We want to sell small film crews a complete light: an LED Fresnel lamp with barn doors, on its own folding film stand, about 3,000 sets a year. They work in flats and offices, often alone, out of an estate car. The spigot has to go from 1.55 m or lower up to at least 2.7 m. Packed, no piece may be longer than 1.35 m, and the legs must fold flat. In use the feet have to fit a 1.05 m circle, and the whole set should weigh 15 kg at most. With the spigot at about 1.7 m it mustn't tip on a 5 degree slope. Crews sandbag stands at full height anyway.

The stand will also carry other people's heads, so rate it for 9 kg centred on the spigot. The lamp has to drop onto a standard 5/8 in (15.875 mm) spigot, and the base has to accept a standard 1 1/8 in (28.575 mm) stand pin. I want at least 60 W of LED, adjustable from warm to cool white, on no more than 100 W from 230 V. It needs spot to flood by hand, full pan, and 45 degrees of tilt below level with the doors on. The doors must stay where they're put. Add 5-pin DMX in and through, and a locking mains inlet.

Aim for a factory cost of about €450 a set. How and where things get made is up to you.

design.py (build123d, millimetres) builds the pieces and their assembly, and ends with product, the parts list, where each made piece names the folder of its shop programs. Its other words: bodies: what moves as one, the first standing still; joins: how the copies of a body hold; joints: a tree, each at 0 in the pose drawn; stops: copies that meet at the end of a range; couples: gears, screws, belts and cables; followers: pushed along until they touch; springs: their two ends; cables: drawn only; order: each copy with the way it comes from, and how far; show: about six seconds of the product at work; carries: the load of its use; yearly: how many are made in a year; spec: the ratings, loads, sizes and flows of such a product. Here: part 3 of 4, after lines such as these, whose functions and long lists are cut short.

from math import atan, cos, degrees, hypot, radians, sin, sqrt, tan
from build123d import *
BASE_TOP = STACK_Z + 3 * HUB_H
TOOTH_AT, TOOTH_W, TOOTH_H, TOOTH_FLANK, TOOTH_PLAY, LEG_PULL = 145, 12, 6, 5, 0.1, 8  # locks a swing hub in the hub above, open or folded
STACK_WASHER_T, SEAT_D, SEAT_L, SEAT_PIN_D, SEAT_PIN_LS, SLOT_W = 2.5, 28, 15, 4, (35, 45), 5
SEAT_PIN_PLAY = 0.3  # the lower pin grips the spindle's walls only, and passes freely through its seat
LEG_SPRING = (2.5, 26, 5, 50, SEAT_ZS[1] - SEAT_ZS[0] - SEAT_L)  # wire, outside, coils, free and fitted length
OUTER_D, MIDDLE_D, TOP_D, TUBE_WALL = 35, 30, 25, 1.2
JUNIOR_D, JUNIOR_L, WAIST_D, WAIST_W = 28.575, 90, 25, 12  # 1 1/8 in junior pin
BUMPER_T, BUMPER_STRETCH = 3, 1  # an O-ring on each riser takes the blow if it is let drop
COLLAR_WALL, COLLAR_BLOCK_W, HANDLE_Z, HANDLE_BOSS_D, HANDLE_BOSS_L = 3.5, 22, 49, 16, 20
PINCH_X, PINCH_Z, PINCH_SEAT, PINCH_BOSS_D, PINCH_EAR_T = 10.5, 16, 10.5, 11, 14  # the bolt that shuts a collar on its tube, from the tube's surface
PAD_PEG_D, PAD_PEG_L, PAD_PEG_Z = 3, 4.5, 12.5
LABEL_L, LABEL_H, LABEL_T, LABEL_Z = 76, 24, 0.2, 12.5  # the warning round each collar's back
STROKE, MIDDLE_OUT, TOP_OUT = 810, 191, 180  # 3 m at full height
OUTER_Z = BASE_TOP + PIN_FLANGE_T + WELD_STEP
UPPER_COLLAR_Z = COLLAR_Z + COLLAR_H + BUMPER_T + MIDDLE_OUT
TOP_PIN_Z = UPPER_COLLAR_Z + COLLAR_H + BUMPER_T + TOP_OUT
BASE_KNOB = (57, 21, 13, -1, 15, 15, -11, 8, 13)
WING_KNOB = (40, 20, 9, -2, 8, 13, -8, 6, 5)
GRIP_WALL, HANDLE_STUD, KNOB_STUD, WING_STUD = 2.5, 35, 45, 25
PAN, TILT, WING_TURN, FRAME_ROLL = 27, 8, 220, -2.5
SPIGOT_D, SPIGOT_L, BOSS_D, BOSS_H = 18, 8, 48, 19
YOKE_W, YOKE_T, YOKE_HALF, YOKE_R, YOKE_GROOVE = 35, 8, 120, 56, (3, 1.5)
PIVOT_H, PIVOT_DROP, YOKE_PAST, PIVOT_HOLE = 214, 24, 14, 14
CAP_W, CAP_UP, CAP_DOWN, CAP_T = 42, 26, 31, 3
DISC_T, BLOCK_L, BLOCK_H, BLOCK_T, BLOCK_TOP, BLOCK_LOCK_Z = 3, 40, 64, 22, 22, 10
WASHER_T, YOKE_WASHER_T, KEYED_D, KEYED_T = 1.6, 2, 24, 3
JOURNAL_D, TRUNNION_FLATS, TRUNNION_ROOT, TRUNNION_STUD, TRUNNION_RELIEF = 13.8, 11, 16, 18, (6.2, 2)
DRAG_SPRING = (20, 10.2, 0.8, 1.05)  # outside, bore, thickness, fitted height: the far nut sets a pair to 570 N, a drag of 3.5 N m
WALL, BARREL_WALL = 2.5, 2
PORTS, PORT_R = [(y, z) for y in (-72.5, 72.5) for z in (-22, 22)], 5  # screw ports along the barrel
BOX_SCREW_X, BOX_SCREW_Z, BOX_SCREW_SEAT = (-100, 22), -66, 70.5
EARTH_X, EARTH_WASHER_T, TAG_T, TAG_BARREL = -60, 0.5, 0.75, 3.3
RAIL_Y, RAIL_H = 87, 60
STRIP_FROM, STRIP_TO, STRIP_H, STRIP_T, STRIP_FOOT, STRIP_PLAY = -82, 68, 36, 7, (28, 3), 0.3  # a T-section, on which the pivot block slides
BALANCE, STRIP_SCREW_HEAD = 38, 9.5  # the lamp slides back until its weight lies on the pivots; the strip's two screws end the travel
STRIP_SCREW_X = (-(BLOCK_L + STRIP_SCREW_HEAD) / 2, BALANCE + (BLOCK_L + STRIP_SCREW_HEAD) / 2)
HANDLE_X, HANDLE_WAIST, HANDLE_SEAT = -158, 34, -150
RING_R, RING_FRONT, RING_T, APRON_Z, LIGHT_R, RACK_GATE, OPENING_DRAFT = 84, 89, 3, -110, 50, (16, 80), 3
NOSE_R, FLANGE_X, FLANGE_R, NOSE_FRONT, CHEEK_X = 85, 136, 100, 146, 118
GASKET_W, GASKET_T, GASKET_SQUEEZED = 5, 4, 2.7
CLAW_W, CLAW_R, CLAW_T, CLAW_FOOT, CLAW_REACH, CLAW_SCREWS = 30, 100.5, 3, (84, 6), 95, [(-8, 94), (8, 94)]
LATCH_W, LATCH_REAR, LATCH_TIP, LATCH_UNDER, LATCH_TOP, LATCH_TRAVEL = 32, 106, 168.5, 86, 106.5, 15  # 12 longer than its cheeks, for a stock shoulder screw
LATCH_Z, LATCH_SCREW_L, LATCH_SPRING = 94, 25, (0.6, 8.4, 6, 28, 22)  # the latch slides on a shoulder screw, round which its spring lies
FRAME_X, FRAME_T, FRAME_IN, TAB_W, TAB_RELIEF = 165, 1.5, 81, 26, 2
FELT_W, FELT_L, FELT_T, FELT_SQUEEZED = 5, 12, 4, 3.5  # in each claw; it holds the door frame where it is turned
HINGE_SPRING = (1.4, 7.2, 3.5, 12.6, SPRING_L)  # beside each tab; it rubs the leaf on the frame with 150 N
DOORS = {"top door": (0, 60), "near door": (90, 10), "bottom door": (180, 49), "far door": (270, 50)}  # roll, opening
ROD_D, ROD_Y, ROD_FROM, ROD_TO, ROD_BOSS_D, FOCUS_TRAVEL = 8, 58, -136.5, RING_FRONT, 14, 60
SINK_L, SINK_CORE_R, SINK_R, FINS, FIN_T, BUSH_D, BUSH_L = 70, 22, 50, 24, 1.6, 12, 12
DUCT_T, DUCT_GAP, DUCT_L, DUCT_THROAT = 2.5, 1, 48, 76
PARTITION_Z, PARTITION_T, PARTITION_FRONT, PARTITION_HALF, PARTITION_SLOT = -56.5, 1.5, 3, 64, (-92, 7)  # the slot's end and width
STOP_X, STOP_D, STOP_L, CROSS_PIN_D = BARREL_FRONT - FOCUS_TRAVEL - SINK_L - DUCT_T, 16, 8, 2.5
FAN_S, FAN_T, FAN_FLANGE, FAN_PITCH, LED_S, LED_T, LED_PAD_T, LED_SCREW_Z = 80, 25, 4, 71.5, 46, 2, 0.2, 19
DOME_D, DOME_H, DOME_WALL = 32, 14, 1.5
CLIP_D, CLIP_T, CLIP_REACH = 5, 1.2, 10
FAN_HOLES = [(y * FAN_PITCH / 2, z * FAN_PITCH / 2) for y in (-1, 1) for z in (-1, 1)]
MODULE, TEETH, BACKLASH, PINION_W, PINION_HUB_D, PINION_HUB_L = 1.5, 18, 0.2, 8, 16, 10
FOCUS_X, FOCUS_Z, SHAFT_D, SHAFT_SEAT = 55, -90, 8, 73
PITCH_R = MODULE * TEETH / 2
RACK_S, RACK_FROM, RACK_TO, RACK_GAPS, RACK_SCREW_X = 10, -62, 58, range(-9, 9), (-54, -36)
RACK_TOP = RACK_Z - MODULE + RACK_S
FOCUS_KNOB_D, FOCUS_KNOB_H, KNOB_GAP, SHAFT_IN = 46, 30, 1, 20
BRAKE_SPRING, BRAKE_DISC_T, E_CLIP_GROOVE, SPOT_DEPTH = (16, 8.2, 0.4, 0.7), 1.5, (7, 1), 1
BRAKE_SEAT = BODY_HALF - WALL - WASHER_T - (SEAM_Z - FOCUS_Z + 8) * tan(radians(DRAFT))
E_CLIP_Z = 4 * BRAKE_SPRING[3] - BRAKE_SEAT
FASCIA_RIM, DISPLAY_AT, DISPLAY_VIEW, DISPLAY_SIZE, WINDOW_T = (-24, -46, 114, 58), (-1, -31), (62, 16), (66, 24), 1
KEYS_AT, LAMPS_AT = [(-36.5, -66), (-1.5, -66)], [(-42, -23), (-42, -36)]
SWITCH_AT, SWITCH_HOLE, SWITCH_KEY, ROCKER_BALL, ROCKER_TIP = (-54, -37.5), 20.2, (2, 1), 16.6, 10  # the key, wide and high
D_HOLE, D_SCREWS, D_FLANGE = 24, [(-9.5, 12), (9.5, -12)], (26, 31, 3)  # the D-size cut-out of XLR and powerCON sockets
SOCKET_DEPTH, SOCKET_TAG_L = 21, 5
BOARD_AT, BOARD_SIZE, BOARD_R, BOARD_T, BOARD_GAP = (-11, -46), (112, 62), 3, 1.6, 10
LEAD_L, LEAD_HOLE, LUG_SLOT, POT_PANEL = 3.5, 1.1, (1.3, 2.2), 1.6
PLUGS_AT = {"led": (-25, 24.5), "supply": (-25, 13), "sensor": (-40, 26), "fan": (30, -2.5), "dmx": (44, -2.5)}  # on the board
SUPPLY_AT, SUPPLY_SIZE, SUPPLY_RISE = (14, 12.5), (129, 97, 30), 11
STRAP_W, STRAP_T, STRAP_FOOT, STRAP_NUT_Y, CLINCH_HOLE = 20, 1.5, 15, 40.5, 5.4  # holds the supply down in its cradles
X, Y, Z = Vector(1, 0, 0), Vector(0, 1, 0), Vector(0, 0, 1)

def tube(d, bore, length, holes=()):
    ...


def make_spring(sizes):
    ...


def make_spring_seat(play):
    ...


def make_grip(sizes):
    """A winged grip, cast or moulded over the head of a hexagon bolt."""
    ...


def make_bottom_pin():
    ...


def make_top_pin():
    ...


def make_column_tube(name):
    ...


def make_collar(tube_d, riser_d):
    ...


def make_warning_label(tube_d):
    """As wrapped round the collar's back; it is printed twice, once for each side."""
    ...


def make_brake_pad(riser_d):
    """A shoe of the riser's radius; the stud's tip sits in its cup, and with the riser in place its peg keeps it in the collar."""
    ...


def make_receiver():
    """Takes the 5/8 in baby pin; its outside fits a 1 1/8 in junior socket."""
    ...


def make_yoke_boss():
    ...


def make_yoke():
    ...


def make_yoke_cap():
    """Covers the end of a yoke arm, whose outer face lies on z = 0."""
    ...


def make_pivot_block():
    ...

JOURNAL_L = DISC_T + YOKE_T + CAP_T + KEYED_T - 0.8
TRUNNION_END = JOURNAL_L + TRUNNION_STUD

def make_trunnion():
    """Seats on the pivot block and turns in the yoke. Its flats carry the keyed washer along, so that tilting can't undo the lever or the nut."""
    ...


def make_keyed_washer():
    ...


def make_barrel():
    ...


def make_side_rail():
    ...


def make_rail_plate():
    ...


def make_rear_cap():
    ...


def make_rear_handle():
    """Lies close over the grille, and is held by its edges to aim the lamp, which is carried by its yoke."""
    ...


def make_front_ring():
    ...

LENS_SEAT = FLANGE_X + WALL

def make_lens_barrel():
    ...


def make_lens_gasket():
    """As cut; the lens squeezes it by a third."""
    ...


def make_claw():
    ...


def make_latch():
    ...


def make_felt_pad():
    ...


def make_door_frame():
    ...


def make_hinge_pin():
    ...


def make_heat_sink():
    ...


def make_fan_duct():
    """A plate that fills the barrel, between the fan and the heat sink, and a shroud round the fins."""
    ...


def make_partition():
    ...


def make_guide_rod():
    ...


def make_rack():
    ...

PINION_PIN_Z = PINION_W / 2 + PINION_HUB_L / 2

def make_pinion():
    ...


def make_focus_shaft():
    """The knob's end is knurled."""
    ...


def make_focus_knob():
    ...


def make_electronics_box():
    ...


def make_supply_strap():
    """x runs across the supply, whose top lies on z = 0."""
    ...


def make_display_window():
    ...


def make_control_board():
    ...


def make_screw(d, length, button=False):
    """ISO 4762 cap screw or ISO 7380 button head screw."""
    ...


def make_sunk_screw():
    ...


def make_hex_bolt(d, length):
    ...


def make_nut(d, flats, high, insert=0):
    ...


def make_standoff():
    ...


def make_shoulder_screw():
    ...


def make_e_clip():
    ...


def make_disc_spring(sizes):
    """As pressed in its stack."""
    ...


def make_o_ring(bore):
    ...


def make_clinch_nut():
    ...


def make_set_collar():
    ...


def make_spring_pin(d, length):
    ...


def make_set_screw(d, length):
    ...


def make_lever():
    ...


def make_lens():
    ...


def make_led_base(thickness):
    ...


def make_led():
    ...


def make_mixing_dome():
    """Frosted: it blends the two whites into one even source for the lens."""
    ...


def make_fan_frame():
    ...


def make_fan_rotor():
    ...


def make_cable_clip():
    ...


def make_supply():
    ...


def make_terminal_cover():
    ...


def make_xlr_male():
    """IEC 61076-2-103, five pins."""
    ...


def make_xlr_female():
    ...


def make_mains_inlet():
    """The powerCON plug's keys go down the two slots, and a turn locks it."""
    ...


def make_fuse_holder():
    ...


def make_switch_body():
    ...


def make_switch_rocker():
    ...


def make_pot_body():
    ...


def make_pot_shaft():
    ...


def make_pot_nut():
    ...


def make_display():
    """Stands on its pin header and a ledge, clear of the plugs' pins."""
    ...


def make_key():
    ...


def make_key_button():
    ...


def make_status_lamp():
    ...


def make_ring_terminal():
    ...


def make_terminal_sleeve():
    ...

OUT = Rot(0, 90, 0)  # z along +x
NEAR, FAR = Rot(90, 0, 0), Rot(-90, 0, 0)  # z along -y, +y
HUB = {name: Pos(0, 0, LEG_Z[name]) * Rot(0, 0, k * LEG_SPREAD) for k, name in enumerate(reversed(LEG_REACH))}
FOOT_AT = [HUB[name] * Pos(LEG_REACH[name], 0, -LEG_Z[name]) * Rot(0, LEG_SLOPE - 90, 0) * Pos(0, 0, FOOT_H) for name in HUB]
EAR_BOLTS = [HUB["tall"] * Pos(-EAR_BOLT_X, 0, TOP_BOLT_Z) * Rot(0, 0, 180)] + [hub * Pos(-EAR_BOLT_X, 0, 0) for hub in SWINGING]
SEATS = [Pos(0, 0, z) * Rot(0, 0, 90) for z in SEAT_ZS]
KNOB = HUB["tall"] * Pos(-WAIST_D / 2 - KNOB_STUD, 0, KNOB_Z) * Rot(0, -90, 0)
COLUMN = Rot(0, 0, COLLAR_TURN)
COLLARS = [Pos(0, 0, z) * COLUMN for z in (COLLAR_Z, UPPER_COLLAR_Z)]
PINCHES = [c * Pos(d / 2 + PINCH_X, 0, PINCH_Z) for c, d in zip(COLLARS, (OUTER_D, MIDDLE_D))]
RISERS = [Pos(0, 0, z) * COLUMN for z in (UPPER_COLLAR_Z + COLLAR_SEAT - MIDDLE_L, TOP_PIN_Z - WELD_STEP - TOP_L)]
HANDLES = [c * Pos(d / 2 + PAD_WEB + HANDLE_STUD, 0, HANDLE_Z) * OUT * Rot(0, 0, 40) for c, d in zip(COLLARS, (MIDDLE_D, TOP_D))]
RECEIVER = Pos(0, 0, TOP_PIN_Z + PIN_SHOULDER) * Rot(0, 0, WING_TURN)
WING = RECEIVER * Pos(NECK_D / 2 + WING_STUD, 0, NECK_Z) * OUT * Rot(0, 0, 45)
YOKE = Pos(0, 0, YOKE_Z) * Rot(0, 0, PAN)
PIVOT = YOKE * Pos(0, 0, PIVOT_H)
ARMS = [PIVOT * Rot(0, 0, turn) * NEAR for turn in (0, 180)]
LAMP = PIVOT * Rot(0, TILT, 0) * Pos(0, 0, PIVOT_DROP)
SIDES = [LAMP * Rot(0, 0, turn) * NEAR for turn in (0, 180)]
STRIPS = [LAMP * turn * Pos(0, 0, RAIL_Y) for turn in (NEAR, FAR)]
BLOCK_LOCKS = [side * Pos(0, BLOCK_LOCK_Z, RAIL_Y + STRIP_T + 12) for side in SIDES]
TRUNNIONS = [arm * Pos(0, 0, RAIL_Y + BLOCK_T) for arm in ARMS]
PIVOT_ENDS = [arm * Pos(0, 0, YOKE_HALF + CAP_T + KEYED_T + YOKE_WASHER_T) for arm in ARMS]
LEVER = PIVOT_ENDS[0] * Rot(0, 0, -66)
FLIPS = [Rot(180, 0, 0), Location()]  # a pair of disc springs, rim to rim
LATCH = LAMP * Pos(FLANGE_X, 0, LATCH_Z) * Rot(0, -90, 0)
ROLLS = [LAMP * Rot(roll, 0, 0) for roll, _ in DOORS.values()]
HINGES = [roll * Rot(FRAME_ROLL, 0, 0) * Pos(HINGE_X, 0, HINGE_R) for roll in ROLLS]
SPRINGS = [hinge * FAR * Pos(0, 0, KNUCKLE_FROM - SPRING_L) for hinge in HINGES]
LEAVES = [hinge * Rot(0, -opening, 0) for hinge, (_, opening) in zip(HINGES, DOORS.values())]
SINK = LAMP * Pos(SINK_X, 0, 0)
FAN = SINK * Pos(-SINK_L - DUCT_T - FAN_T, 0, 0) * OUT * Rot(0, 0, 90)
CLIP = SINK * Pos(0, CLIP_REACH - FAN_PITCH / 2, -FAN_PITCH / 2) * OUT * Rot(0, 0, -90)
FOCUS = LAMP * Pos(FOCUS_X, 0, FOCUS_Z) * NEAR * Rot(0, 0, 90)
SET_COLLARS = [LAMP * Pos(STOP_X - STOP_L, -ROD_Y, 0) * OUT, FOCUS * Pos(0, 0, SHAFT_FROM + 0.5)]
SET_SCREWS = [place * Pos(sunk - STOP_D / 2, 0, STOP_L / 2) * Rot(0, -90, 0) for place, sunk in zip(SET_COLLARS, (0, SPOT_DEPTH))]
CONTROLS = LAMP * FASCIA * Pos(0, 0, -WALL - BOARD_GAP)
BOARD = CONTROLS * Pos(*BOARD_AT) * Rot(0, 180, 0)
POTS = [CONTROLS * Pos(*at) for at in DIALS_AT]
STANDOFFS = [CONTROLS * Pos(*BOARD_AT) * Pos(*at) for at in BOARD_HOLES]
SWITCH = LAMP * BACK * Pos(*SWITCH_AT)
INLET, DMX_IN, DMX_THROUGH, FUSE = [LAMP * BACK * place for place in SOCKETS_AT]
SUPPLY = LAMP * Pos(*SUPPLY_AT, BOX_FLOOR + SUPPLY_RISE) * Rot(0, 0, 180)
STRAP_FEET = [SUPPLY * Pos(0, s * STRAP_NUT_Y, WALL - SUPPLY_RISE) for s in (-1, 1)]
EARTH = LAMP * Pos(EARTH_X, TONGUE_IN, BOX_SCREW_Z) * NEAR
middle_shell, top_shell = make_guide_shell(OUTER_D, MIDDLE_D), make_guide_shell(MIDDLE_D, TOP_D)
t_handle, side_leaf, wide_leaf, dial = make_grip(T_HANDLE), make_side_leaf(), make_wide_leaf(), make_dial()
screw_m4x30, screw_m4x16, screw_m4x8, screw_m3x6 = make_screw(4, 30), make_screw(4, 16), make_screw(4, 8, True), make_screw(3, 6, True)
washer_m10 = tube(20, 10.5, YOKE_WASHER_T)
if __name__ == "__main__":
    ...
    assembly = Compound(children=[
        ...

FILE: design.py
        SEATS[0] * make_spring_seat(SEAT_PIN_PLAY),  # Spring seat-1
        SEATS[1] * make_spring_seat(0),  # Sliding seat-1
        SEATS[0] * NEAR * Pos(0, 0, SEAT_PIN_LS[0] / 2) * make_spring_pin(SEAT_PIN_D, SEAT_PIN_LS[0]),  # Seat pin-1
        SEATS[1] * NEAR * Pos(0, 0, SEAT_PIN_LS[1] / 2) * make_spring_pin(SEAT_PIN_D, SEAT_PIN_LS[1]),  # Washer pin-1

        SEATS[0] * Pos(0, 0, SEAT_L / 2) * make_spring(LEG_SPRING),  # Leg spring-1
        KNOB * make_grip(BASE_KNOB),  # Base knob-1
        KNOB * make_hex_bolt(8, KNOB_STUD),  # Base knob stud-1
        Pos(0, 0, BASE_TOP) * make_bottom_pin(),  # Bottom pin-1
        Pos(0, 0, OUTER_Z) * COLUMN * make_column_tube("outer"),  # Outer tube-1
        RISERS[0] * make_column_tube("middle"),  # Middle riser-1
        RISERS[1] * make_column_tube("top"),  # Top riser-1
        *[RISERS[0] * Rot(0, 0, turn) * middle_shell for turn in (0, 180)],  # Middle guide shell
        *[RISERS[1] * Rot(0, 0, turn) * top_shell for turn in (0, 180)],  # Top guide shell
        COLLARS[0] * make_collar(OUTER_D, MIDDLE_D),  # Lower collar-1
        COLLARS[1] * make_collar(MIDDLE_D, TOP_D),  # Upper collar-1
        COLLARS[0] * make_warning_label(OUTER_D),  # Lower warning label-1
        COLLARS[1] * make_warning_label(MIDDLE_D),  # Upper warning label-1
        COLLARS[0] * Pos(0, 0, HANDLE_Z) * make_brake_pad(MIDDLE_D),  # Lower brake pad-1
        COLLARS[1] * Pos(0, 0, HANDLE_Z) * make_brake_pad(TOP_D),  # Upper brake pad-1
        *[place * NEAR * Pos(0, 0, PINCH_SEAT) * make_screw(5, 30, True) for place in PINCHES],  # Collar bolt
        *[place * FAR * Pos(0, 0, PINCH_SEAT) * make_nut(5, 8, 4.7, 1.5) for place in PINCHES],  # Collar nut
        Pos(0, 0, UPPER_COLLAR_Z - BUMPER_T / 2) * make_o_ring(MIDDLE_D - BUMPER_STRETCH),  # Middle bumper-1
        Pos(0, 0, TOP_PIN_Z - BUMPER_T / 2) * make_o_ring(TOP_D - BUMPER_STRETCH),  # Top bumper-1
        *[place * t_handle for place in HANDLES],  # T-handle
        *[place * make_hex_bolt(8, HANDLE_STUD) for place in HANDLES],  # Handle stud
        Pos(0, 0, TOP_PIN_Z) * make_top_pin(),  # Top pin-1
        RECEIVER * make_receiver(),  # Receiver-1
        WING * make_grip(WING_KNOB),  # Wing knob-1
        WING * make_hex_bolt(6, WING_STUD),  # Wing knob stud-1
        YOKE * Pos(0, 0, -BOSS_H) * make_yoke_boss(),  # Yoke boss-1
        YOKE * make_yoke(),  # Yoke-1
        YOKE * Pos(0, 0, YOKE_T) * washer_m10,  # Yoke washer-1
        YOKE * Pos(0, 0, YOKE_T + YOKE_WASHER_T) * make_screw(10, 35),  # Yoke screw-1
        *[arm * Pos(0, 0, YOKE_HALF) * make_yoke_cap() for arm in ARMS],  # Yoke cap
        *[place * tube(YOKE_W, PIVOT_HOLE + 0.2, DISC_T) for place in TRUNNIONS],  # Friction disc
        *[place * make_trunnion() for place in TRUNNIONS],  # Trunnion
        *[arm * Pos(0, 0, YOKE_HALF + CAP_T) * make_keyed_washer() for arm in ARMS],  # Keyed washer
        *[place * Pos(0, 0, -YOKE_WASHER_T) * washer_m10 for place in PIVOT_ENDS],  # Pivot washer
        LEVER * make_lever(),  # Tilt lever-1
        *[PIVOT_ENDS[1] * Pos(0, 0, DRAG_SPRING[3]) * flip * make_disc_spring(DRAG_SPRING) for flip in FLIPS],  # Pivot disc spring
        PIVOT_ENDS[1] * Pos(0, 0, 2 * DRAG_SPRING[3]) * make_nut(10, 16, 8.4, 3),  # Pivot nut-1
        LAMP * make_barrel(),  # Barrel-1
        *[LAMP * Rot(roll, 0, 0) * make_side_rail() for roll in (180, 0)],  # Side rail
        *[place * make_rail_plate() for place in STRIPS],  # Rail plate
        *[place * Pos(x, 0, STRIP_T) * make_screw(5, 20, True) for place in STRIPS for x in STRIP_SCREW_X],  # Rail screw
        *[side * Pos(0, 0, RAIL_Y) * make_pivot_block() for side in SIDES],  # Pivot block
        *[place * make_set_screw(6, 12) for place in BLOCK_LOCKS],  # Block screw
        LAMP * Pos(0, 0, PARTITION_Z) * make_partition(),  # Partition-1
        LAMP * make_rear_cap(),  # Rear cap-1
        LAMP * make_rear_handle(),  # Rear handle-1
        LAMP * make_front_ring(),  # Front ring-1
        LAMP * make_lens_barrel(),  # Lens barrel-1
        *[LAMP * Pos(RING_FRONT + RING_T, y, z) * OUT * screw_m4x30 for y, z in PORTS],  # Housing screw
        *[LAMP * Pos(HANDLE_SEAT, y, z) * Rot(0, -90, 0) * screw_m4x30 for y, z in PORTS],  # Housing screw
        LAMP * Pos(LENS_SEAT, 0, 0) * OUT * make_lens_gasket(),  # Lens gasket-1
        LAMP * Pos(LENS_SEAT + GASKET_SQUEEZED, 0, 0) * OUT * make_lens(),  # Fresnel lens-1
        *[roll * make_claw() for roll in ROLLS[1:]],  # Claw

        *[roll * Pos(FRAME_X - FELT_SQUEEZED, 0, CLAW_REACH + FELT_W / 2) * OUT * make_felt_pad() for roll in ROLLS[1:]],  # Felt pad
        *[roll * Pos(FLANGE_X, y, z) * Rot(0, -90, 0) * screw_m4x16 for roll in ROLLS[1:] for y, z in CLAW_SCREWS],  # Claw screw
        LAMP * make_latch(),  # Latch-1
        LATCH * make_shoulder_screw(),  # Latch screw, thread lock-1
        LATCH * Pos(0, 0, LATCH_SCREW_L - LATCH_SPRING[4]) * make_spring(LATCH_SPRING),  # Latch spring-1
        LAMP * Rot(FRAME_ROLL, 0, 0) * Pos(FRAME_X, 0, 0) * OUT * make_door_frame(),  # Door frame-1
        *[place * wide_leaf for place in LEAVES[0::2]],  # Wide door
        *[place * side_leaf for place in LEAVES[1::2]],  # Side door
        *[place * make_hinge_pin() for place in HINGES],  # Hinge pin
        *[place * make_spring(HINGE_SPRING) for place in SPRINGS],  # Hinge spring
        *[LAMP * Pos(0, s * ROD_Y, 0) * make_guide_rod() for s in (-1, 1)],  # Guide rod
        *[place * make_set_collar() for place in SET_COLLARS],  # Set collar
        *[place * make_set_screw(4, 4) for place in SET_SCREWS],  # Set screw
        SINK * make_heat_sink(),  # Heat sink-1
        *[SINK * Pos(x, -ROD_Y, 0) * OUT * tube(BUSH_D + 0.04, ROD_D + 0.04, BUSH_L) for x in (-SINK_L, -BUSH_L)],  # Guide bush
        SINK * OUT * make_led_base(LED_PAD_T),  # Thermal pad-1
        SINK * Pos(LED_PAD_T, 0, 0) * OUT * make_led(),  # LED module-1
        SINK * Pos(LED_PAD_T + LED_T, 0, 0) * OUT * make_mixing_dome(),  # Mixing dome-1
        *[SINK * Pos(LED_PAD_T + LED_T + DOME_WALL, 0, s * LED_SCREW_Z) * OUT * make_screw(3, 10) for s in (-1, 1)],  # Small screw
        SINK * Pos(-SINK_L, 0, 0) * make_fan_duct(),  # Fan duct-1
        FAN * make_fan_frame(),  # Fan frame-1
        FAN * make_fan_rotor(),  # Fan rotor-1
        *[FAN * Pos(x, y, FAN_T - FAN_FLANGE) * Rot(180, 0, 0) * make_screw(4, 12, True) for x, y in FAN_HOLES],  # Fan screw
        CLIP * make_cable_clip(),  # Cable clip-1
        CLIP * Pos(CLIP_REACH, 0, 2 * CLIP_T) * screw_m4x8,  # Clip screw-1
        SINK * make_rack(),  # Rack-1
        *[SINK * Pos(x, 0, RACK_TOP - RACK_S) * Rot(180, 0, 0) * screw_m4x16 for x in RACK_SCREW_X],  # Rack screw
        FOCUS * make_focus_shaft(),  # Focus shaft-1
        FOCUS * make_pinion(),  # Pinion-1
        FOCUS * Pos(PINION_HUB_D / 2, 0, PINION_PIN_Z) * OUT * make_spring_pin(CROSS_PIN_D, PINION_HUB_D),  # Spring pin-1
        FOCUS * Pos(0, 0, SHAFT_SEAT + KNOB_GAP) * make_focus_knob(),  # Focus knob-1
        FOCUS * Pos(0, 0, E_CLIP_Z) * make_e_clip(),  # E-clip-1
        *[FOCUS * Pos(0, 0, k * BRAKE_SPRING[3] - BRAKE_SEAT) * flip * make_disc_spring(BRAKE_SPRING) for k in (1, 3) for flip in FLIPS],  # Focus disc spring
        FOCUS * Pos(0, 0, -BRAKE_SEAT - WASHER_T) * tube(16, 8.4, WASHER_T),  # Washer-1
        FOCUS * Pos(0, 0, -SHAFT_SEAT - BRAKE_DISC_T) * tube(STOP_D, 8.4, BRAKE_DISC_T),  # Focus friction washer-1
        LAMP * make_electronics_box(),  # Electronics box-1
        *[LAMP * Pos(x, 0, BOX_SCREW_Z) * turn * Pos(0, 0, BOX_SCREW_SEAT) * screw_m4x8 for turn in (NEAR, FAR) for x in BOX_SCREW_X],  # Box screw
        SUPPLY * make_supply(),  # Power supply-1
        SUPPLY * make_terminal_cover(),  # Terminal cover-1
        SUPPLY * Pos(0, 0, SUPPLY_SIZE[2]) * Rot(0, 0, 90) * make_supply_strap(),  # Supply strap-1
        *[place * Pos(0, 0, STRAP_T) * make_clinch_nut() for place in STRAP_FEET],  # Clinch nut
        *[place * Pos(0, 0, -WALL - 0.8) * tube(9, 4.3, 0.8) for place in STRAP_FEET],  # Strap washer
        *[place * Pos(0, 0, -WALL - 0.8) * Rot(180, 0, 0) * screw_m4x8 for place in STRAP_FEET],  # Strap screw
        EARTH * tube(8, 4.3, EARTH_WASHER_T),  # Earth washer-1
        EARTH * Pos(0, 0, EARTH_WASHER_T) * make_ring_terminal(),  # Earth terminal-1
        EARTH * Pos(0, 0, EARTH_WASHER_T) * make_terminal_sleeve(),  # Terminal sleeve-1
        EARTH * Pos(0, 0, EARTH_WASHER_T + TAG_T) * make_screw(4, 6, True),  # Earth screw-1
        SWITCH * make_switch_body(),  # Mains switch-1
        SWITCH * make_switch_rocker(),  # Switch rocker-1
        INLET * make_mains_inlet(),  # Mains inlet-1
        DMX_IN * make_xlr_male(),  # DMX input socket-1
        DMX_THROUGH * make_xlr_female(),  # DMX through socket-1
        FUSE * make_fuse_holder(),  # Fuse holder-1
        *[place * Pos(*at) * screw_m3x6 for place in (INLET, DMX_IN, DMX_THROUGH) for at in D_SCREWS],  # Socket screw
        *[FUSE * Pos(*at) * screw_m3x6 for at in D_SCREWS],  # Fuse holder screw
        *[place * make_standoff() for place in STANDOFFS],  # Standoff
        *[place * Pos(0, 0, -BOARD_T) * Rot(180, 0, 0) * screw_m3x6 for place in STANDOFFS],  # Board screw
        *[place * Pos(0, 0, BOARD_GAP + WALL) * make_sunk_screw() for place in STANDOFFS],  # Standoff screw
        CONTROLS * Pos(*DISPLAY_AT, BOARD_GAP - WINDOW_T) * make_display_window(),  # Display window-1
        BOARD * make_control_board(),  # Control board-1
        CONTROLS * Pos(*DISPLAY_AT) * make_display(),  # Display-1
        *[CONTROLS * Pos(*at) * make_key() for at in KEYS_AT],  # Menu key
        *[CONTROLS * Pos(*at) * make_key_button() for at in KEYS_AT],  # Key button
        *[CONTROLS * Pos(*at) * make_status_lamp() for at in LAMPS_AT],  # Status lamp
        *[place * make_pot_body() for place in POTS],  # Potentiometer
        *[place * make_pot_shaft() for place in POTS],  # Potentiometer shaft
        *[place * Pos(0, 0, WALL - POT_PANEL) * make_pot_nut() for place in POTS],  # Potentiometer nut
        POTS[0] * Pos(0, 0, BOARD_GAP + WALL + 0.5) * dial,  # Dimmer knob-1
        *[place * Pos(0, 0, BOARD_GAP + WALL + 0.5) * dial for place in POTS[1:]],  # Control knob
    ])


# ---- Product
STEEL, TUBING, TURNING, CASTING, PROFILE, SHEET = "mild steel S235", "structural steel S355", "free-cutting steel 11SMnPb30", "aluminium A380", "aluminium 6063-T6", "aluminium 5052-H32"
BLACK, GREY, BLUE, SILVER, MATT = "#141414 paint", "#3c3d40 paint", "#0c8fe0 paint", "#cfd1d3 paint", "#3a3a3d paint"
PLATED = "#141414 chrome"  # black chrome: the risers slide in their collars and under the brake pads
ANODISED = "#3a3a3d anodised aluminium"  # hard anodised: the door frame turns in the claws


def at(place, *point):
    return [round(v, 3) for v in (place * Pos(*point)).position]


def way(place, *direction):
    return [round(v, 6) for v in (place * Pos(*direction)).position - place.position]


def copies(name, *numbers):
    return [f"{name}-{n}" for n in numbers]


def made(material, finish, **more):
    return {"material": material, "finish": finish, **more}


def bought(name, material, finish, grams, *threads):
    return {"bought": name, "material": material, "finish": finish, "grams": grams, "threads": list(threads)}


def thread(male, d, pitch, z0, z1, x=0, y=0):
    return {"male": male, "d": d, "pitch": pitch, "from": [x, y, z0], "to": [x, y, z1]}


def joint(name, kind, on, place, axis=(0, 0, 1), **more):
    return {"name": name, "type": kind, "on": on, "moves": name, "at": at(place, 0, 0, 0), "axis": way(place, *axis), **more}


def d_size(name, material, finish, grams):
    return bought(name + ", D-size flange tapped M3", material, finish, grams, *[thread(False, 3, 0.5, -WALL, -WALL - D_FLANGE[2], x, y) for x, y in D_SCREWS])


def telescoping(low, high):
    return {"slide": [low, high], "turn": [-180, 180]}


def put(names, place=Location(), direction=(0, 0, 1), travel=50):
    return {"put": [names] if isinstance(names, str) else names, "from": way(place, *direction), "travel": travel}


def from_inside(names, place, travel):
    """Comes down into the open box, then goes out to its wall."""
    return {"put": [names], "path": [way(place, 0, 0, -travel), way(LAMP, 0, 0, 90)]}


def group(name, first, *steps):
    return {"group": name, "steps": [{"put": [first]}, *steps]}


def spot(place, point, direction, body="balance"):
    return [body, at(place, *point), way(place, *direction)]


def wire(colour, d, *spots):
    """The directions at both ends point out of the terminals."""
    body, point, direction = spots[-1]
    return {"d": d, "finish": colour + " plastic", "through": [*spots[:-1], [body, point, [-v for v in direction]]]}


def via(*places):
    """Points in the box, each with the way that the wire runs there."""
    return [spot(LAMP, point, Vector(direction).normalized()) for point, direction in places]


def tag(place, point):
    return spot(place, point - Z * (SOCKET_DEPTH + SOCKET_TAG_L), DOWN)


def plug_pin(name, k, pins, pitch):
    x, y = PLUGS_AT[name]
    return spot(BOARD, (x + (k - (pins - 1) / 2) * pitch, y, BOARD_T), UP)


UP, DOWN, AHEAD, ASTERN, LEFT, RIGHT = (0, 0, 1), (0, 0, -1), (1, 0, 0), (-1, 0, 0), (0, 1, 0), (0, -1, 0)
FAN_NAME = "axial fan 80 x 80 x 25, 24 V 2.4 W, 64 m3/h, four wires with PWM input and tacho"
POT, KEY_NAME = "PCB potentiometer 9 mm, 10k linear, M7 bush, D shaft 15", "tactile switch 6 x 6 x 13, through-hole, 1.6 N"
ROCKER = "round rocker switch with key rib, hole 20, on-off, 6 A 250 V"
TAG_NAME = "crimp ring terminal M4, red, 0.5-1.5 mm2"
KNOB_NAME, SUPPLY_NAME = "control knob for shaft 6 mm D, 20 x 16", "enclosed power supply 24 V 108 W, 4.5 A, 129 x 97 x 30"

MADE = {
    "Spindle": made(STEEL, BLACK), "Top hub": made(CASTING, GREY), "Swing hub": made(CASTING, GREY),
    "Tall leg": made(STEEL, BLACK), "Middle leg": made(STEEL, BLACK), "Low leg": made(STEEL, BLACK), "Foot": made("TPE", "#2a93d5 plastic"),
    "Base knob": made("PA6-GF30", "black plastic"), "Bottom pin": made(STEEL, BLACK),
    "Outer tube": made(TUBING, BLACK), "Middle riser": made(TUBING, PLATED), "Top riser": made(TUBING, PLATED),
    "Middle guide shell": made("acetal (POM)", "black plastic"), "Top guide shell": made("acetal (POM)", "black plastic"),
    "Lower collar": made(CASTING, GREY), "Upper collar": made(CASTING, GREY),
    "Lower brake pad": made("zinc", "zinc"), "Upper brake pad": made("zinc", "zinc"),
    "T-handle": made("zinc", GREY), "Top pin": made(STEEL, PLATED), "Receiver": made(TURNING, "nickel"), "Wing knob": made("PA6-GF30", "black plastic"),
    "Yoke boss": made("aluminium 6061-T6", "aluminium"), "Yoke": made(PROFILE, "#262626 paint"), "Yoke cap": made(CASTING, "#262626 paint"),
    "Barrel": made(PROFILE, SILVER), "Side rail": made(PROFILE, BLUE), "Rail plate": made(PROFILE, "aluminium"), "Pivot block": made("aluminium 6061-T6", "aluminium"),
    "Rear cap": made("PC-ABS V0", "#d4d5d7 plastic"), "Rear handle": made("PA6-GF30", "#0c8fe0 plastic"), "Front ring": made(CASTING, BLUE),
    "Lens barrel": made(CASTING, "#262626 paint"), "Claw": made(PROFILE, ANODISED), "Door frame": made("steel DC01", MATT),
    "Wide door": made(SHEET, MATT), "Side door": made(SHEET, MATT), "Hinge pin": made("stainless steel 304", "stainless steel"), "Hinge spring": made("spring steel", "blackened steel"),
    "Guide rod": made("hardened shaft steel", "steel"), "Heat sink": made(PROFILE, "aluminium"), "Rack": made("aluminium 6061-T6", "aluminium"),
    "Pinion": made("brass C360", "brass"), "Focus shaft": made(TURNING, "zinc steel"), "Focus knob": made("ABS", "#2b2b2d plastic"),
    "Electronics box": made("PC-ABS V0", "#d4d5d7 plastic"), "Control board": made("FR4", "green"),
    "Felt pad": made("felt", "black felt"), "Spring seat": made("aluminium 6061-T6", "aluminium"), "Leg spring": made("spring steel", "blackened steel"),
    "Trunnion": made(TURNING, "zinc steel", threads=[thread(True, 8, 1.25, -TRUNNION_RELIEF[1], -TRUNNION_ROOT), thread(True, 10, 1.5, JOURNAL_L + 2.3, TRUNNION_END)]),
    "Keyed washer": made("stainless steel 304", "stainless steel"), "Latch": made(PROFILE, MATT), "Latch spring": made("spring steel", "blackened steel"),
    "Fan duct": made("PA6-GF30", "black plastic"), "Partition": made("PC V0", "black plastic"), "Supply strap": made("steel DC01", "zinc steel"), "Display window": made("PC", "dark green clear"),
    "Lens gasket": made("foam", "dark grey foam"),  # silicone foam, for the heat at the lens
    "Sliding seat": made("aluminium 6061-T6", "aluminium"),
}
# The trunnions and the yoke, set, fan and rack screws go in with thread lock
STANDARD = {
    "Hub bolt": "ISO7380 M6x45", "Pinch bolt": "ISO7380 M6x30", "Lock nut": "ISO7040 M6", "Collar bolt": "ISO7380 M5x30", "Collar nut": "ISO7040 M5",
    "Base knob stud": f"ISO4017 M8x{KNOB_STUD}", "Handle stud": f"ISO4017 M8x{HANDLE_STUD}", "Wing knob stud": f"ISO4017 M6x{WING_STUD}",
    "Washer": "ISO7089 M8", "Yoke washer": "ISO7089 M10", "Yoke screw": "ISO4762 M10x35", "Pivot washer": "ISO7089 M10", "Pivot nut": "ISO7040 M10",
    "Rail screw": "ISO7380 M5x20", "Block screw": "ISO4026 M6x12", "Housing screw": "ISO4762 M4x30", "E-clip": "DIN6799 7",
    "Claw screw": "ISO4762 M4x16", "Rack screw": "ISO4762 M4x16", "Fan screw": "ISO7380 M4x12", "Small screw": "ISO4762 M3x10", "Box screw": "ISO7380 M4x8",
    "Earth screw": "ISO7380 M4x6", "Set screw": "ISO4026 M4x4", "Clip screw": "ISO7380 M4x8", "Clinch nut": "CLINCH M4", "Strap washer": "ISO7089 M4", "Strap screw": "ISO7380 M4x8",
    "Socket screw": "ISO7380 M3x6", "Fuse holder screw": "ISO7380 M3x6", "Board screw": "ISO7380 M3x6", "Standoff screw": "ISO10642 M3x6",
}
UNITS = {
    **{f"{name} bumper": {"bought": f"ORING {d - BUMPER_STRETCH}x{BUMPER_T}", "finish": "black rubber"} for name, d in (("Middle", MIDDLE_D), ("Top", TOP_D))},
    **{name: bought(f"slotted spring pin ISO 8752 4 x {length}, heavy duty, 11.24 kN", "spring steel", "blackened steel", 0.06 * length) | {"flexible": True}
       for name, length in zip(("Seat pin", "Washer pin"), SEAT_PIN_LS)},
    "Stack washer": bought("support washer DIN 988 35 x 45 x 2.5", "spring steel", "zinc steel", 12),
    **{f"{name} warning label": bought(f"warning label {LABEL_L} x {LABEL_H}, laminated vinyl, for the {name.lower()} collar, hold riser before loosening, fingers clear of collar top",
                                       "pvc", "#f2c21a plastic", 0.5) for name in ("Lower", "Upper")},
    "Friction disc": bought("friction washer 35 x 14.2 x 3, brake lining", "phenolic laminate", "black plastic", 4.5),
    "Tilt lever": bought("tapped clamping lever M10, lever 78 mm, zinc", "zinc die casting", "#2b2b2d paint", 110, thread(False, 10, 1.5, 0, 17)),
    "Pivot disc spring": bought("disc spring DIN 2093 B 20 x 10.2 x 0.8, 1.35 high, drawn as pressed to 570 N", "spring steel 51CrV4", "blackened steel", 1.46),
    "Focus disc spring": bought("disc spring DIN 2093 C 16 x 8.2 x 0.4, 0.9 high, drawn as pressed to 115 N", "spring steel 51CrV4", "blackened steel", 0.47),
    "Latch screw, thread lock": bought("shoulder screw 6 x 25, M5, ISO 7379, 12.9", "alloy steel 12.9", "blackened steel", 9.3, thread(True, 5, 0.8, -2.4, -9.5)),
    "Fresnel lens": bought("Fresnel lens 175 mm, f 125, pressed borosilicate glass", "glass", "clear", 240),
    "Spring pin": bought("slotted spring pin ISO 8752 2.5 x 16, heavy duty, 4.38 kN", "spring steel", "oiled spring steel", 0.4) | {"flexible": True},
    "Focus friction washer": bought("friction washer 16 x 8.4 x 1.5, brake lining", "phenolic laminate", "black plastic", 0.4),
    "Cable clip": bought("nylon P-clip 5 mm, 10 wide, M4, black", "pa6", "black plastic", 0.6) | {"flexible": True},
    "Thermal pad": bought("graphite thermal pad 46 x 46 x 0.2", "graphite", "dark grey plastic", 0.6),
    "Set collar": bought("set collar DIN 705 A8, 8 x 16 x 8", "mild steel", "blackened steel", 9,
                          {"male": False, "d": 4, "pitch": 0.7, "from": [-STOP_D / 2, 0, STOP_L / 2], "to": [-ROD_D / 2, 0, STOP_L / 2]}),
    "Guide bush": bought("sintered bronze bush 8 x 12 x 12", "sintered bronze", "bronze", 5),
    "LED module": bought("bi-colour COB LED 68 W, 17 V 4 A a white, common anode, with 10k NTC, 46 x 46", "aluminium", "#f5e7a8 plastic", 14),
    "Mixing dome": bought("frosted mixing dome for COB 46 x 46, 32 x 14, borosilicate glass", "glass", "white plastic", 11),
    "Fan frame": bought(FAN_NAME, "pbt, glass-filled", "black plastic", 44), "Fan rotor": bought(FAN_NAME, "pbt, glass-filled", "dark grey plastic", 30),
    "Power supply": bought(SUPPLY_NAME, "aluminium", "aluminium", 340),
    "Terminal cover": bought(SUPPLY_NAME, "pc", "clear", 2),
    "Earth terminal": bought(TAG_NAME, "copper, tinned", "tin", 0.56), "Terminal sleeve": bought(TAG_NAME, "pvc", "red plastic", 0.08),
    "Earth washer": bought("serrated lock washer DIN 6798 A 4.3", "spring steel", "zinc steel", 0.2),
    "Mains switch": bought(ROCKER, "pa6", "black plastic", 4), "Switch rocker": bought(ROCKER, "pc", "black plastic", 1.6),
    "Mains inlet": d_size("powerCON mains inlet, 3 poles, 250 V 20 A", "pa6", "black plastic", 14),
    "Fuse holder": d_size("panel fuse holder with fuse 5 x 20, T 2 A 250 V", "pa6", "#4a4642 plastic", 9),

    "DMX input socket": d_size("XLR panel socket, 5 poles, male", "zinc die casting", "nickel", 26) | {"inside": "black plastic"},
    "DMX through socket": d_size("XLR panel socket, 5 poles, female, with latch", "zinc die casting", "nickel", 30) | {"inside": "black plastic"},
    "Standoff": bought("hexagon standoff M3 x 10, female-female, 5.5 across flats, brass", "brass", "nickel", 1.76, thread(False, 3, 0.5, 0, 5), thread(False, 3, 0.5, 10, 5)),

    "Display": bought("LCD 16 x 2 with I2C and backlight, 5 V 20 mA, 66 x 24", "glass", "#4d5a3c plastic", 18),
    "Menu key": bought(KEY_NAME, "pa6", "black plastic", 0.25), "Key button": bought(KEY_NAME, "pom", "black plastic", 0.13),
    "Status lamp": bought("indicator LED 3 mm on a spacer, 2 V 5 mA", "epoxy", "#2d3a2d plastic", 0.3),
    "Potentiometer": bought(POT, "zinc steel", "zinc steel", 3.4, thread(True, 7, 0.75, 10.5, 15)),
    "Potentiometer shaft": bought(POT, "aluminium", "aluminium", 1.1),
    "Potentiometer nut": bought(POT, "nickel brass", "nickel", 0.7, thread(False, 7, 0.75, 11.6, 13.6)),
    "Dimmer knob": bought(KNOB_NAME + ", blue", "abs", "#0c8fe0 plastic", 3), "Control knob": bought(KNOB_NAME + ", grey", "abs", "#45464a plastic", 3),
}
DARK = ("Housing screw", "Claw screw", "Pivot washer", "Pivot nut", "Block screw", "Fuse holder screw", "Washer", "Yoke washer", "Yoke screw")

DIALS = {"dimmer": "Dimmer knob-1", "colour dial": "Control knob-1", "menu dial": "Control knob-2"}
DOOR_LEAVES = dict(zip(DOORS, ["Wide door-1", "Side door-1", "Wide door-2", "Side door-2"]))
DOOR_RANGES = dict(zip(DOORS, [(-124, 85), (-104, 134), (-113, 96), (-144, 94)]))
SIDES_SHUT = {"near door": -104, "far door": -140}  # the wide doors shut over the side doors
LEG_NAMES = ["Tall leg-1", "Middle leg-1", "Low leg-1"]
HUB_NAMES = ["Top hub-1", "Swing hub-1", "Swing hub-2"]
BOARD_PARTS = ["Display-1", *copies("Menu key", 1, 2), *copies("Status lamp", 1, 2), *copies("Potentiometer", 1, 2, 3)]
SOCKETS = {"Mains inlet-1": copies("Socket screw", 1, 2), "DMX input socket-1": copies("Socket screw", 3, 4), "DMX through socket-1": copies("Socket screw", 5, 6),
           "Fuse holder-1": copies("Fuse holder screw", 1, 2)}
BLOCK_LOCK_NAMES = ["near block lock", "far block lock"]

BODIES = {
    "base": [],
    "middle leg": ["Swing hub-1", "Middle leg-1", "Foot-2", "Hub bolt-2", "Pinch bolt-2", "Lock nut-2", "Lock nut-5"],
    "low leg": ["Swing hub-2", "Low leg-1", "Foot-3", "Hub bolt-3", "Pinch bolt-3", "Lock nut-3", "Lock nut-6", "Stack washer-1"],
    "spring seat": ["Sliding seat-1", "Washer pin-1"], "base knob": ["Base knob-1", "Base knob stud-1"],
    # Each brake pad floats in its pocket, and is counted with its collar
    "column": ["Bottom pin-1", "Outer tube-1", "Lower collar-1", "Lower brake pad-1", "Lower warning label-1", "Collar bolt-1", "Collar nut-1"],
    "lower lock": ["T-handle-1", "Handle stud-1"], "upper lock": ["T-handle-2", "Handle stud-2"],
    "middle riser": ["Middle riser-1", *copies("Middle guide shell", 1, 2), "Upper collar-1", "Upper brake pad-1", "Upper warning label-1", "Collar bolt-2", "Collar nut-2", "Middle bumper-1"],
    "top riser": ["Top riser-1", *copies("Top guide shell", 1, 2), "Top pin-1", "Top bumper-1"],
    "pan": ["Receiver-1", "Yoke boss-1", "Yoke-1", "Yoke washer-1", "Yoke screw-1", *copies("Yoke cap", 1, 2), *copies("Friction disc", 1, 2)],
    "pan lock": ["Wing knob-1", "Wing knob stud-1"], "tilt lock": ["Tilt lever-1"],
    "tilt": ["Pivot nut-1", *[c for name in ("Pivot block", "Trunnion", "Keyed washer", "Pivot washer", "Pivot disc spring") for c in copies(name, 1, 2)]],
    **{name: [f"Block screw-{n}"] for n, name in enumerate(BLOCK_LOCK_NAMES, 1)},
    "balance": ["Barrel-1", "Partition-1", "Rear cap-1", "Rear handle-1", "Front ring-1", "Lens barrel-1", "Lens gasket-1", "Fresnel lens-1", "Latch screw, thread lock-1", "Latch spring-1",
                "Electronics box-1", "Power supply-1", "Supply strap-1", "Earth terminal-1", "Earth screw-1", "Mains switch-1", "Control board-1", "Earth washer-1", "Terminal sleeve-1",
                "Terminal cover-1", "Display window-1", "Washer-1", "Focus friction washer-1", "Set collar-1", "Set screw-1", *BOARD_PARTS, *SOCKETS, *sum(SOCKETS.values(), []),
                *[f"{name}-{n + 1}" for name, count in (("Side rail", 2), ("Rail plate", 2), ("Rail screw", 4), ("Housing screw", 8), ("Claw", 3), ("Felt pad", 3), ("Claw screw", 6),
                                                       ("Guide rod", 2), ("Box screw", 4), ("Clinch nut", 2), ("Strap washer", 2), ("Strap screw", 2), ("Standoff", 4),
                                                       ("Board screw", 4), ("Standoff screw", 4), ("Potentiometer nut", 3)) for n in range(count)]],
    "carriage": ["Heat sink-1", "Thermal pad-1", "LED module-1", "Mixing dome-1", "Fan duct-1", "Fan frame-1", "Rack-1", "Cable clip-1", "Clip screw-1",
                 *copies("Guide bush", 1, 2), *copies("Small screw", 1, 2), *copies("Fan screw", 1, 2, 3, 4), *copies("Rack screw", 1, 2)],
    "focus": ["Focus shaft-1", "Pinion-1", "Spring pin-1", "Focus knob-1", "E-clip-1", *copies("Focus disc spring", 1, 2, 3, 4), "Set collar-2", "Set screw-2"],
    "fan": ["Fan rotor-1"], "switch": ["Switch rocker-1"], "latch": ["Latch-1"],
    **{name: [knob, f"Potentiometer shaft-{k + 1}"] for k, (name, knob) in enumerate(DIALS.items())},
    **{f"key {n}": [f"Key button-{n}"] for n in (1, 2)},
    "door frame": ["Door frame-1", *copies("Hinge pin", 1, 2, 3, 4), *copies("Hinge spring", 1, 2, 3, 4)], **{name: [leaf] for name, leaf in DOOR_LEAVES.items()},
}
FOCUS_TURN = degrees(FOCUS_TRAVEL / 2 / PITCH_R)
JOINTS = [
    # A hub is pulled down against the spring, out of its notch, and swung until it snaps into the other; on the floor, the stand's weight holds it there too.
    # Both hubs turn on the spindle, where their pinch bolts take up the play; the low one is listed on the middle one, in which it locks.
    *[joint(f"{leg} leg", "turn-slide", on, HUB[leg], range=telescoping(-LEG_PULL, 0), after={f"{leg} leg.slide": -LEG_PULL, "spring seat": -LEG_PULL}, lifted=True, holds_by=HUB_NAMES[k:k + 2])
      for k, (leg, on) in enumerate((("middle", "base"), ("low", "middle leg")))],
    joint("spring seat", "slide", "base", SEATS[1], range=[-LEG_PULL, 0]),
    joint("base knob", "screw", "base", KNOB, pitch=1.25, range=[0, 23 * 360], comes_out=True),
    # The column stands on its flange, and the knob's stud locks it in the pin's waist; with the knob undone it is lifted out by hand.
    joint("column", "turn-slide", "base", Pos(0, 0, BASE_TOP), range=telescoping(0, JUNIOR_L + 5), comes_out=True, after={"base knob": 900}, holds_by="hand"),
    joint("lower lock", "screw", "column", HANDLES[0], pitch=1.25, range=[0, 14 * 360], comes_out=True),
    joint("middle riser", "turn-slide", "column", COLLARS[0], range=telescoping(-MIDDLE_OUT, STROKE - MIDDLE_OUT), after={"lower lock": 180}, holds_by=["Lower brake pad-1", "Middle riser-1"]),
    joint("upper lock", "screw", "middle riser", HANDLES[1], pitch=1.25, range=[0, 14 * 360], comes_out=True),
    joint("top riser", "turn-slide", "middle riser", COLLARS[1], range=telescoping(-TOP_OUT, STROKE - TOP_OUT), after={"upper lock": 180}, holds_by=["Upper brake pad-1", "Top riser-1"]),
    # With the wing knob backed out of the pin's neck, the head also lifts off
    joint("pan", "hinge", "top riser", RECEIVER, after={"pan lock": 180}, holds_by=["Wing knob stud-1", "Top pin-1"]),
    joint("pan lock", "screw", "pan", WING, pitch=1, range=[0, 9 * 360], comes_out=True),
    joint("tilt", "hinge", "pan", PIVOT, LEFT, range=[-234, 45], after={"tilt lock": 90}, holds_by=["Friction disc-1", "Pivot block-1"]),
    joint("tilt lock", "screw", "tilt", LEVER, pitch=1.5, range=[0, 11 * 360], comes_out=True),
    *[joint(name, "screw", "tilt", place, pitch=1, range=[0, 15 * 360], comes_out=True) for name, place in zip(BLOCK_LOCK_NAMES, BLOCK_LOCKS)],
    joint("balance", "slide", "tilt", LAMP, ASTERN, range=[0, BALANCE], after=dict.fromkeys(BLOCK_LOCK_NAMES, 180), holds_by=["Block screw-1", "Rail plate-1"]),
    joint("focus", "hinge", "balance", FOCUS, DOWN, range=[-FOCUS_TURN, FOCUS_TURN], holds_by=["Focus friction washer-1", "Set collar-2"]),
    joint("carriage", "slide", "balance", SINK * Pos(0, -ROD_Y, 0), AHEAD, range=[-FOCUS_TRAVEL / 2, FOCUS_TRAVEL / 2]),
    joint("fan", "hinge", "carriage", FAN),
    joint("switch", "hinge", "balance", SWITCH, ASTERN, range=[0, 2 * ROCKER_TIP]),
    *[joint(name, "hinge", "balance", place, DOWN, range=[-150, 150]) for name, place in zip(DIALS, POTS)],
    *[joint(f"key {n}", "slide", "balance", CONTROLS * Pos(*place), DOWN, range=[0, 0.25]) for n, place in enumerate(KEYS_AT, 1)],
    joint("latch", "slide", "balance", LATCH, range=[0, LATCH_TRAVEL]),
    # The door frame turns in the claws, and with the latch drawn back it lifts out.
    joint("door frame", "turn-slide", "balance", LAMP * Pos(FRAME_X, 0, 0), about=way(LAMP, *AHEAD), range=telescoping(0, 2 * FLANGE_R + 10), after={"latch": LATCH_TRAVEL},
          comes_out=True, holds_by=["Felt pad-1", "Door frame-1"]),
    *[joint(name, "hinge", "door frame", place, RIGHT, range=DOOR_RANGES[name], holds_by=[DOOR_LEAVES[name], "Door frame-1"], after={} if name in SIDES_SHUT else SIDES_SHUT)
      for name, place in zip(DOORS, HINGES)],
]

ORDER = [
    {"put": ["Spindle-1"]},
    *[step for k, hub in enumerate(HUB.values()) for step in (
        put(HUB_NAMES[k], hub, DOWN if k else UP, 180 if k else 60),
        put(LEG_NAMES[k], hub, AHEAD), put(f"Hub bolt-{k + 1}", hub, RIGHT), put(f"Lock nut-{k + 1}", hub, LEFT, 15), put(f"Foot-{k + 1}", FOOT_AT[k], DOWN, 25),
        put(f"Pinch bolt-{k + 1}", EAR_BOLTS[k], LEFT), put(f"Lock nut-{k + 4}", EAR_BOLTS[k], RIGHT, 15))],
    put("Stack washer-1", direction=DOWN, travel=75), put("Sliding seat-1", direction=DOWN, travel=75), put("Washer pin-1", direction=AHEAD),
    put("Leg spring-1", direction=DOWN, travel=60), put("Spring seat-1", direction=DOWN, travel=20), put("Seat pin-1", direction=AHEAD),
    *[group(f"{name} collar", f"{name} collar-1", {"put": [f"{name} brake pad-1"], "path": [way(COLUMN, -PAD_PEG_L, 0, 0), [0, 0, 35]]}, put(f"{name} warning label-1", travel=60)) for name in ("Upper", "Lower")],
    group("top section", "Top riser-1", put("Top pin-1"), put("Top bumper-1", direction=DOWN, travel=950), put("@Upper collar", direction=DOWN, travel=800),
          put("Top guide shell-1", COLUMN, LEFT, 20), put("Top guide shell-2", COLUMN, RIGHT, 20)),
    group("middle section", "Middle riser-1", put("Middle bumper-1"), put("@Lower collar", direction=DOWN, travel=780),
          put("Middle guide shell-1", COLUMN, LEFT, 20), put("Middle guide shell-2", COLUMN, RIGHT, 20), put("@top section", travel=730),
          put("Collar bolt-2", COLUMN, RIGHT, 35), put("Collar nut-2", COLUMN, LEFT, 15)),
    *[group(f"T-handle {n}", f"Handle stud-{n}", put(f"T-handle-{n}", HANDLES[0])) for n in (1, 2)],
    group("column", "Outer tube-1", put("Bottom pin-1", direction=DOWN), put("@middle section", travel=730), put("Collar bolt-1", COLUMN, RIGHT, 35), put("Collar nut-1", COLUMN, LEFT, 15),
          put("@T-handle 1", COLUMN, AHEAD, 25), put("@T-handle 2", COLUMN, AHEAD, 25)),
    put("@column", travel=JUNIOR_L + 5),
    group("base knob", "Base knob stud-1", put("Base knob-1", KNOB)), put("@base knob", KNOB, UP, 35),
    group("carriage", "Heat sink-1", put("Guide bush-1", LAMP, ASTERN, 20), put("Guide bush-2", LAMP, AHEAD, 20), put("Thermal pad-1", LAMP, AHEAD, 10), put("LED module-1", LAMP, AHEAD, 10),
          put("Mixing dome-1", LAMP, AHEAD, 10), put(copies("Small screw", 1, 2), LAMP, AHEAD, 15), put("Fan duct-1", LAMP, ASTERN, DUCT_L + 5), put(["Fan frame-1", "Fan rotor-1"], LAMP, ASTERN, 10),
          *[{"put": copies("Fan screw", n, n + 1), "path": [way(FAN, 0, 0, -12.5), way(FAN, side, 0, 0)]} for n, side in ((1, -15), (3, 15))],
          put("Cable clip-1", CLIP, UP, 10), put("Clip screw-1", CLIP, UP, 10),
          put("Rack-1", LAMP, DOWN, 10), put(copies("Rack screw", 1, 2), LAMP, DOWN, 20)),
    group("light engine", "Front ring-1", put(copies("Guide rod", 1, 2), LAMP, ASTERN, 20), put("@carriage", LAMP, ASTERN, 240), put("Set collar-1", LAMP, ASTERN, 100), put("Set screw-1", SET_SCREWS[0], UP, 10)),
    group("controls", "Control board-1", put(["Display-1", *copies("Status lamp", 1, 2)], CONTROLS, UP, 10), *[put([f"Menu key-{n}", f"Key button-{n}"], CONTROLS, UP, 10) for n in (1, 2)],
          *[put([f"Potentiometer-{n}", f"Potentiometer shaft-{n}"], CONTROLS, UP, 10) for n in (1, 2, 3)],
          put(copies("Standoff", 1, 2, 3, 4), CONTROLS, UP, 10), put(copies("Board screw", 1, 2, 3, 4), CONTROLS, DOWN, 10)),
    group("strap", "Supply strap-1", put(copies("Clinch nut", 1, 2), LAMP, UP, 5)),
    {"group": "supply", "steps": [{"put": ["Power supply-1", "Terminal cover-1"]}, put("@strap", LAMP, AHEAD, 80)]},
    group("focus shaft", "Focus shaft-1", put("Focus knob-1", FOCUS, UP, 25)),
    group("box", "Electronics box-1", from_inside("Display window-1", CONTROLS, 5), from_inside("@controls", CONTROLS, 20), put(copies("Standoff screw", 1, 2, 3, 4), CONTROLS, UP, 15),
          put(copies("Potentiometer nut", 1, 2, 3), CONTROLS, UP, 15), put(list(DIALS.values()), CONTROLS, UP, 15),
          *[step for part, screws in SOCKETS.items() for step in (from_inside(part, SWITCH, 8), put(screws, SWITCH, UP, 10))], put(["Mains switch-1", "Switch rocker-1"], SWITCH, UP, 30),
          put("@supply", LAMP, UP, 100), put(copies("Strap washer", 1, 2), LAMP, DOWN, 10), put(copies("Strap screw", 1, 2), LAMP, DOWN, 15),
          *[put(part, LAMP, UP, 60) for part in ("Pinion-1", "Washer-1", *copies("Focus disc spring", 1, 2, 3, 4))], put("@focus shaft", FOCUS, UP, 160),
          put("Spring pin-1", LAMP, UP, 50), put("E-clip-1", LAMP, UP, 50),
          put("Focus friction washer-1", FOCUS, DOWN, 15), put("Set collar-2", FOCUS, DOWN, 15), put("Set screw-2", SET_SCREWS[1], UP, 10)),
    group("door set", "Door frame-1", *[step for k, name in enumerate(DOORS) for step in (put(DOOR_LEAVES[name], LEAVES[k], AHEAD, 20), put(f"Hinge spring-{k + 1}", HINGES[k], (-1, 0, 1), 12), put(f"Hinge pin-{k + 1}", HINGES[k], LEFT, 160))]),
    *[group(f"claw {n}", f"Claw-{n}", put(f"Felt pad-{n}", roll, DOWN, 10)) for n, roll in enumerate(ROLLS[1:], 1)],
    group("lamp", "Barrel-1", *[put(part, EARTH, UP, 10) for part in ("Earth washer-1", ["Earth terminal-1", "Terminal sleeve-1"], "Earth screw-1")], put("@light engine", LAMP, AHEAD, 220),
          put("Lens barrel-1", LAMP, AHEAD, 30), put(copies("Housing screw", 1, 2, 3, 4), LAMP, AHEAD, 90), put("Lens gasket-1", LAMP, AHEAD, 15), put("Fresnel lens-1", LAMP, AHEAD, 15),
          *[step for n, roll in enumerate(ROLLS[1:], 1) for step in (put(f"@claw {n}", roll, UP, 25), put(copies("Claw screw", 2 * n - 1, 2 * n), LAMP, ASTERN, 20))],
          put("@door set", LAMP, UP, 220), put("Latch-1", LAMP, UP, 25), put("Latch spring-1", LATCH, UP, 30), put("Latch screw, thread lock-1", LATCH, UP, 45),
          put("Partition-1", LAMP, ASTERN, 140), put("Rear cap-1", LAMP, ASTERN, 20), put("Rear handle-1", LAMP, ASTERN, 10), put(copies("Housing screw", 5, 6, 7, 8), LAMP, ASTERN, 40),
          *[step for n, side in enumerate(SIDES, 1) for step in (put(f"Side rail-{n}", side, UP, 35), put(f"Rail plate-{n}", side, UP, 10), put(f"Pivot block-{n}", LAMP, ASTERN, 110),
                                                                 put(copies("Rail screw", 2 * n - 1, 2 * n), side, UP, 25), put(f"Block screw-{n}", side, UP, 20))],
          put("@box", LAMP, DOWN, 60), put(copies("Box screw", 1, 2), LAMP, RIGHT, 15), put(copies("Box screw", 3, 4), LAMP, LEFT, 15)),
    group("wing knob", "Wing knob stud-1", put("Wing knob-1", WING)),
    group("head", "Receiver-1", put("Yoke boss-1"), put("Yoke-1", travel=10), put("Yoke washer-1", travel=10), put("Yoke screw-1"), put("@lamp", travel=250),
          put(copies("Friction disc", 1, 2)),
          *[put(f"{name}-{n}", arm, UP, 40) for n, arm in enumerate(ARMS, 1) for name in ("Trunnion", "Yoke cap", "Keyed washer", "Pivot washer")],
          put("Tilt lever-1", ARMS[0], UP, 20), *[put(part, ARMS[1], UP, 20) for part in (*copies("Pivot disc spring", 1, 2), "Pivot nut-1")]),
    put("@head"), put("@wing knob", WING, UP, 15),
]
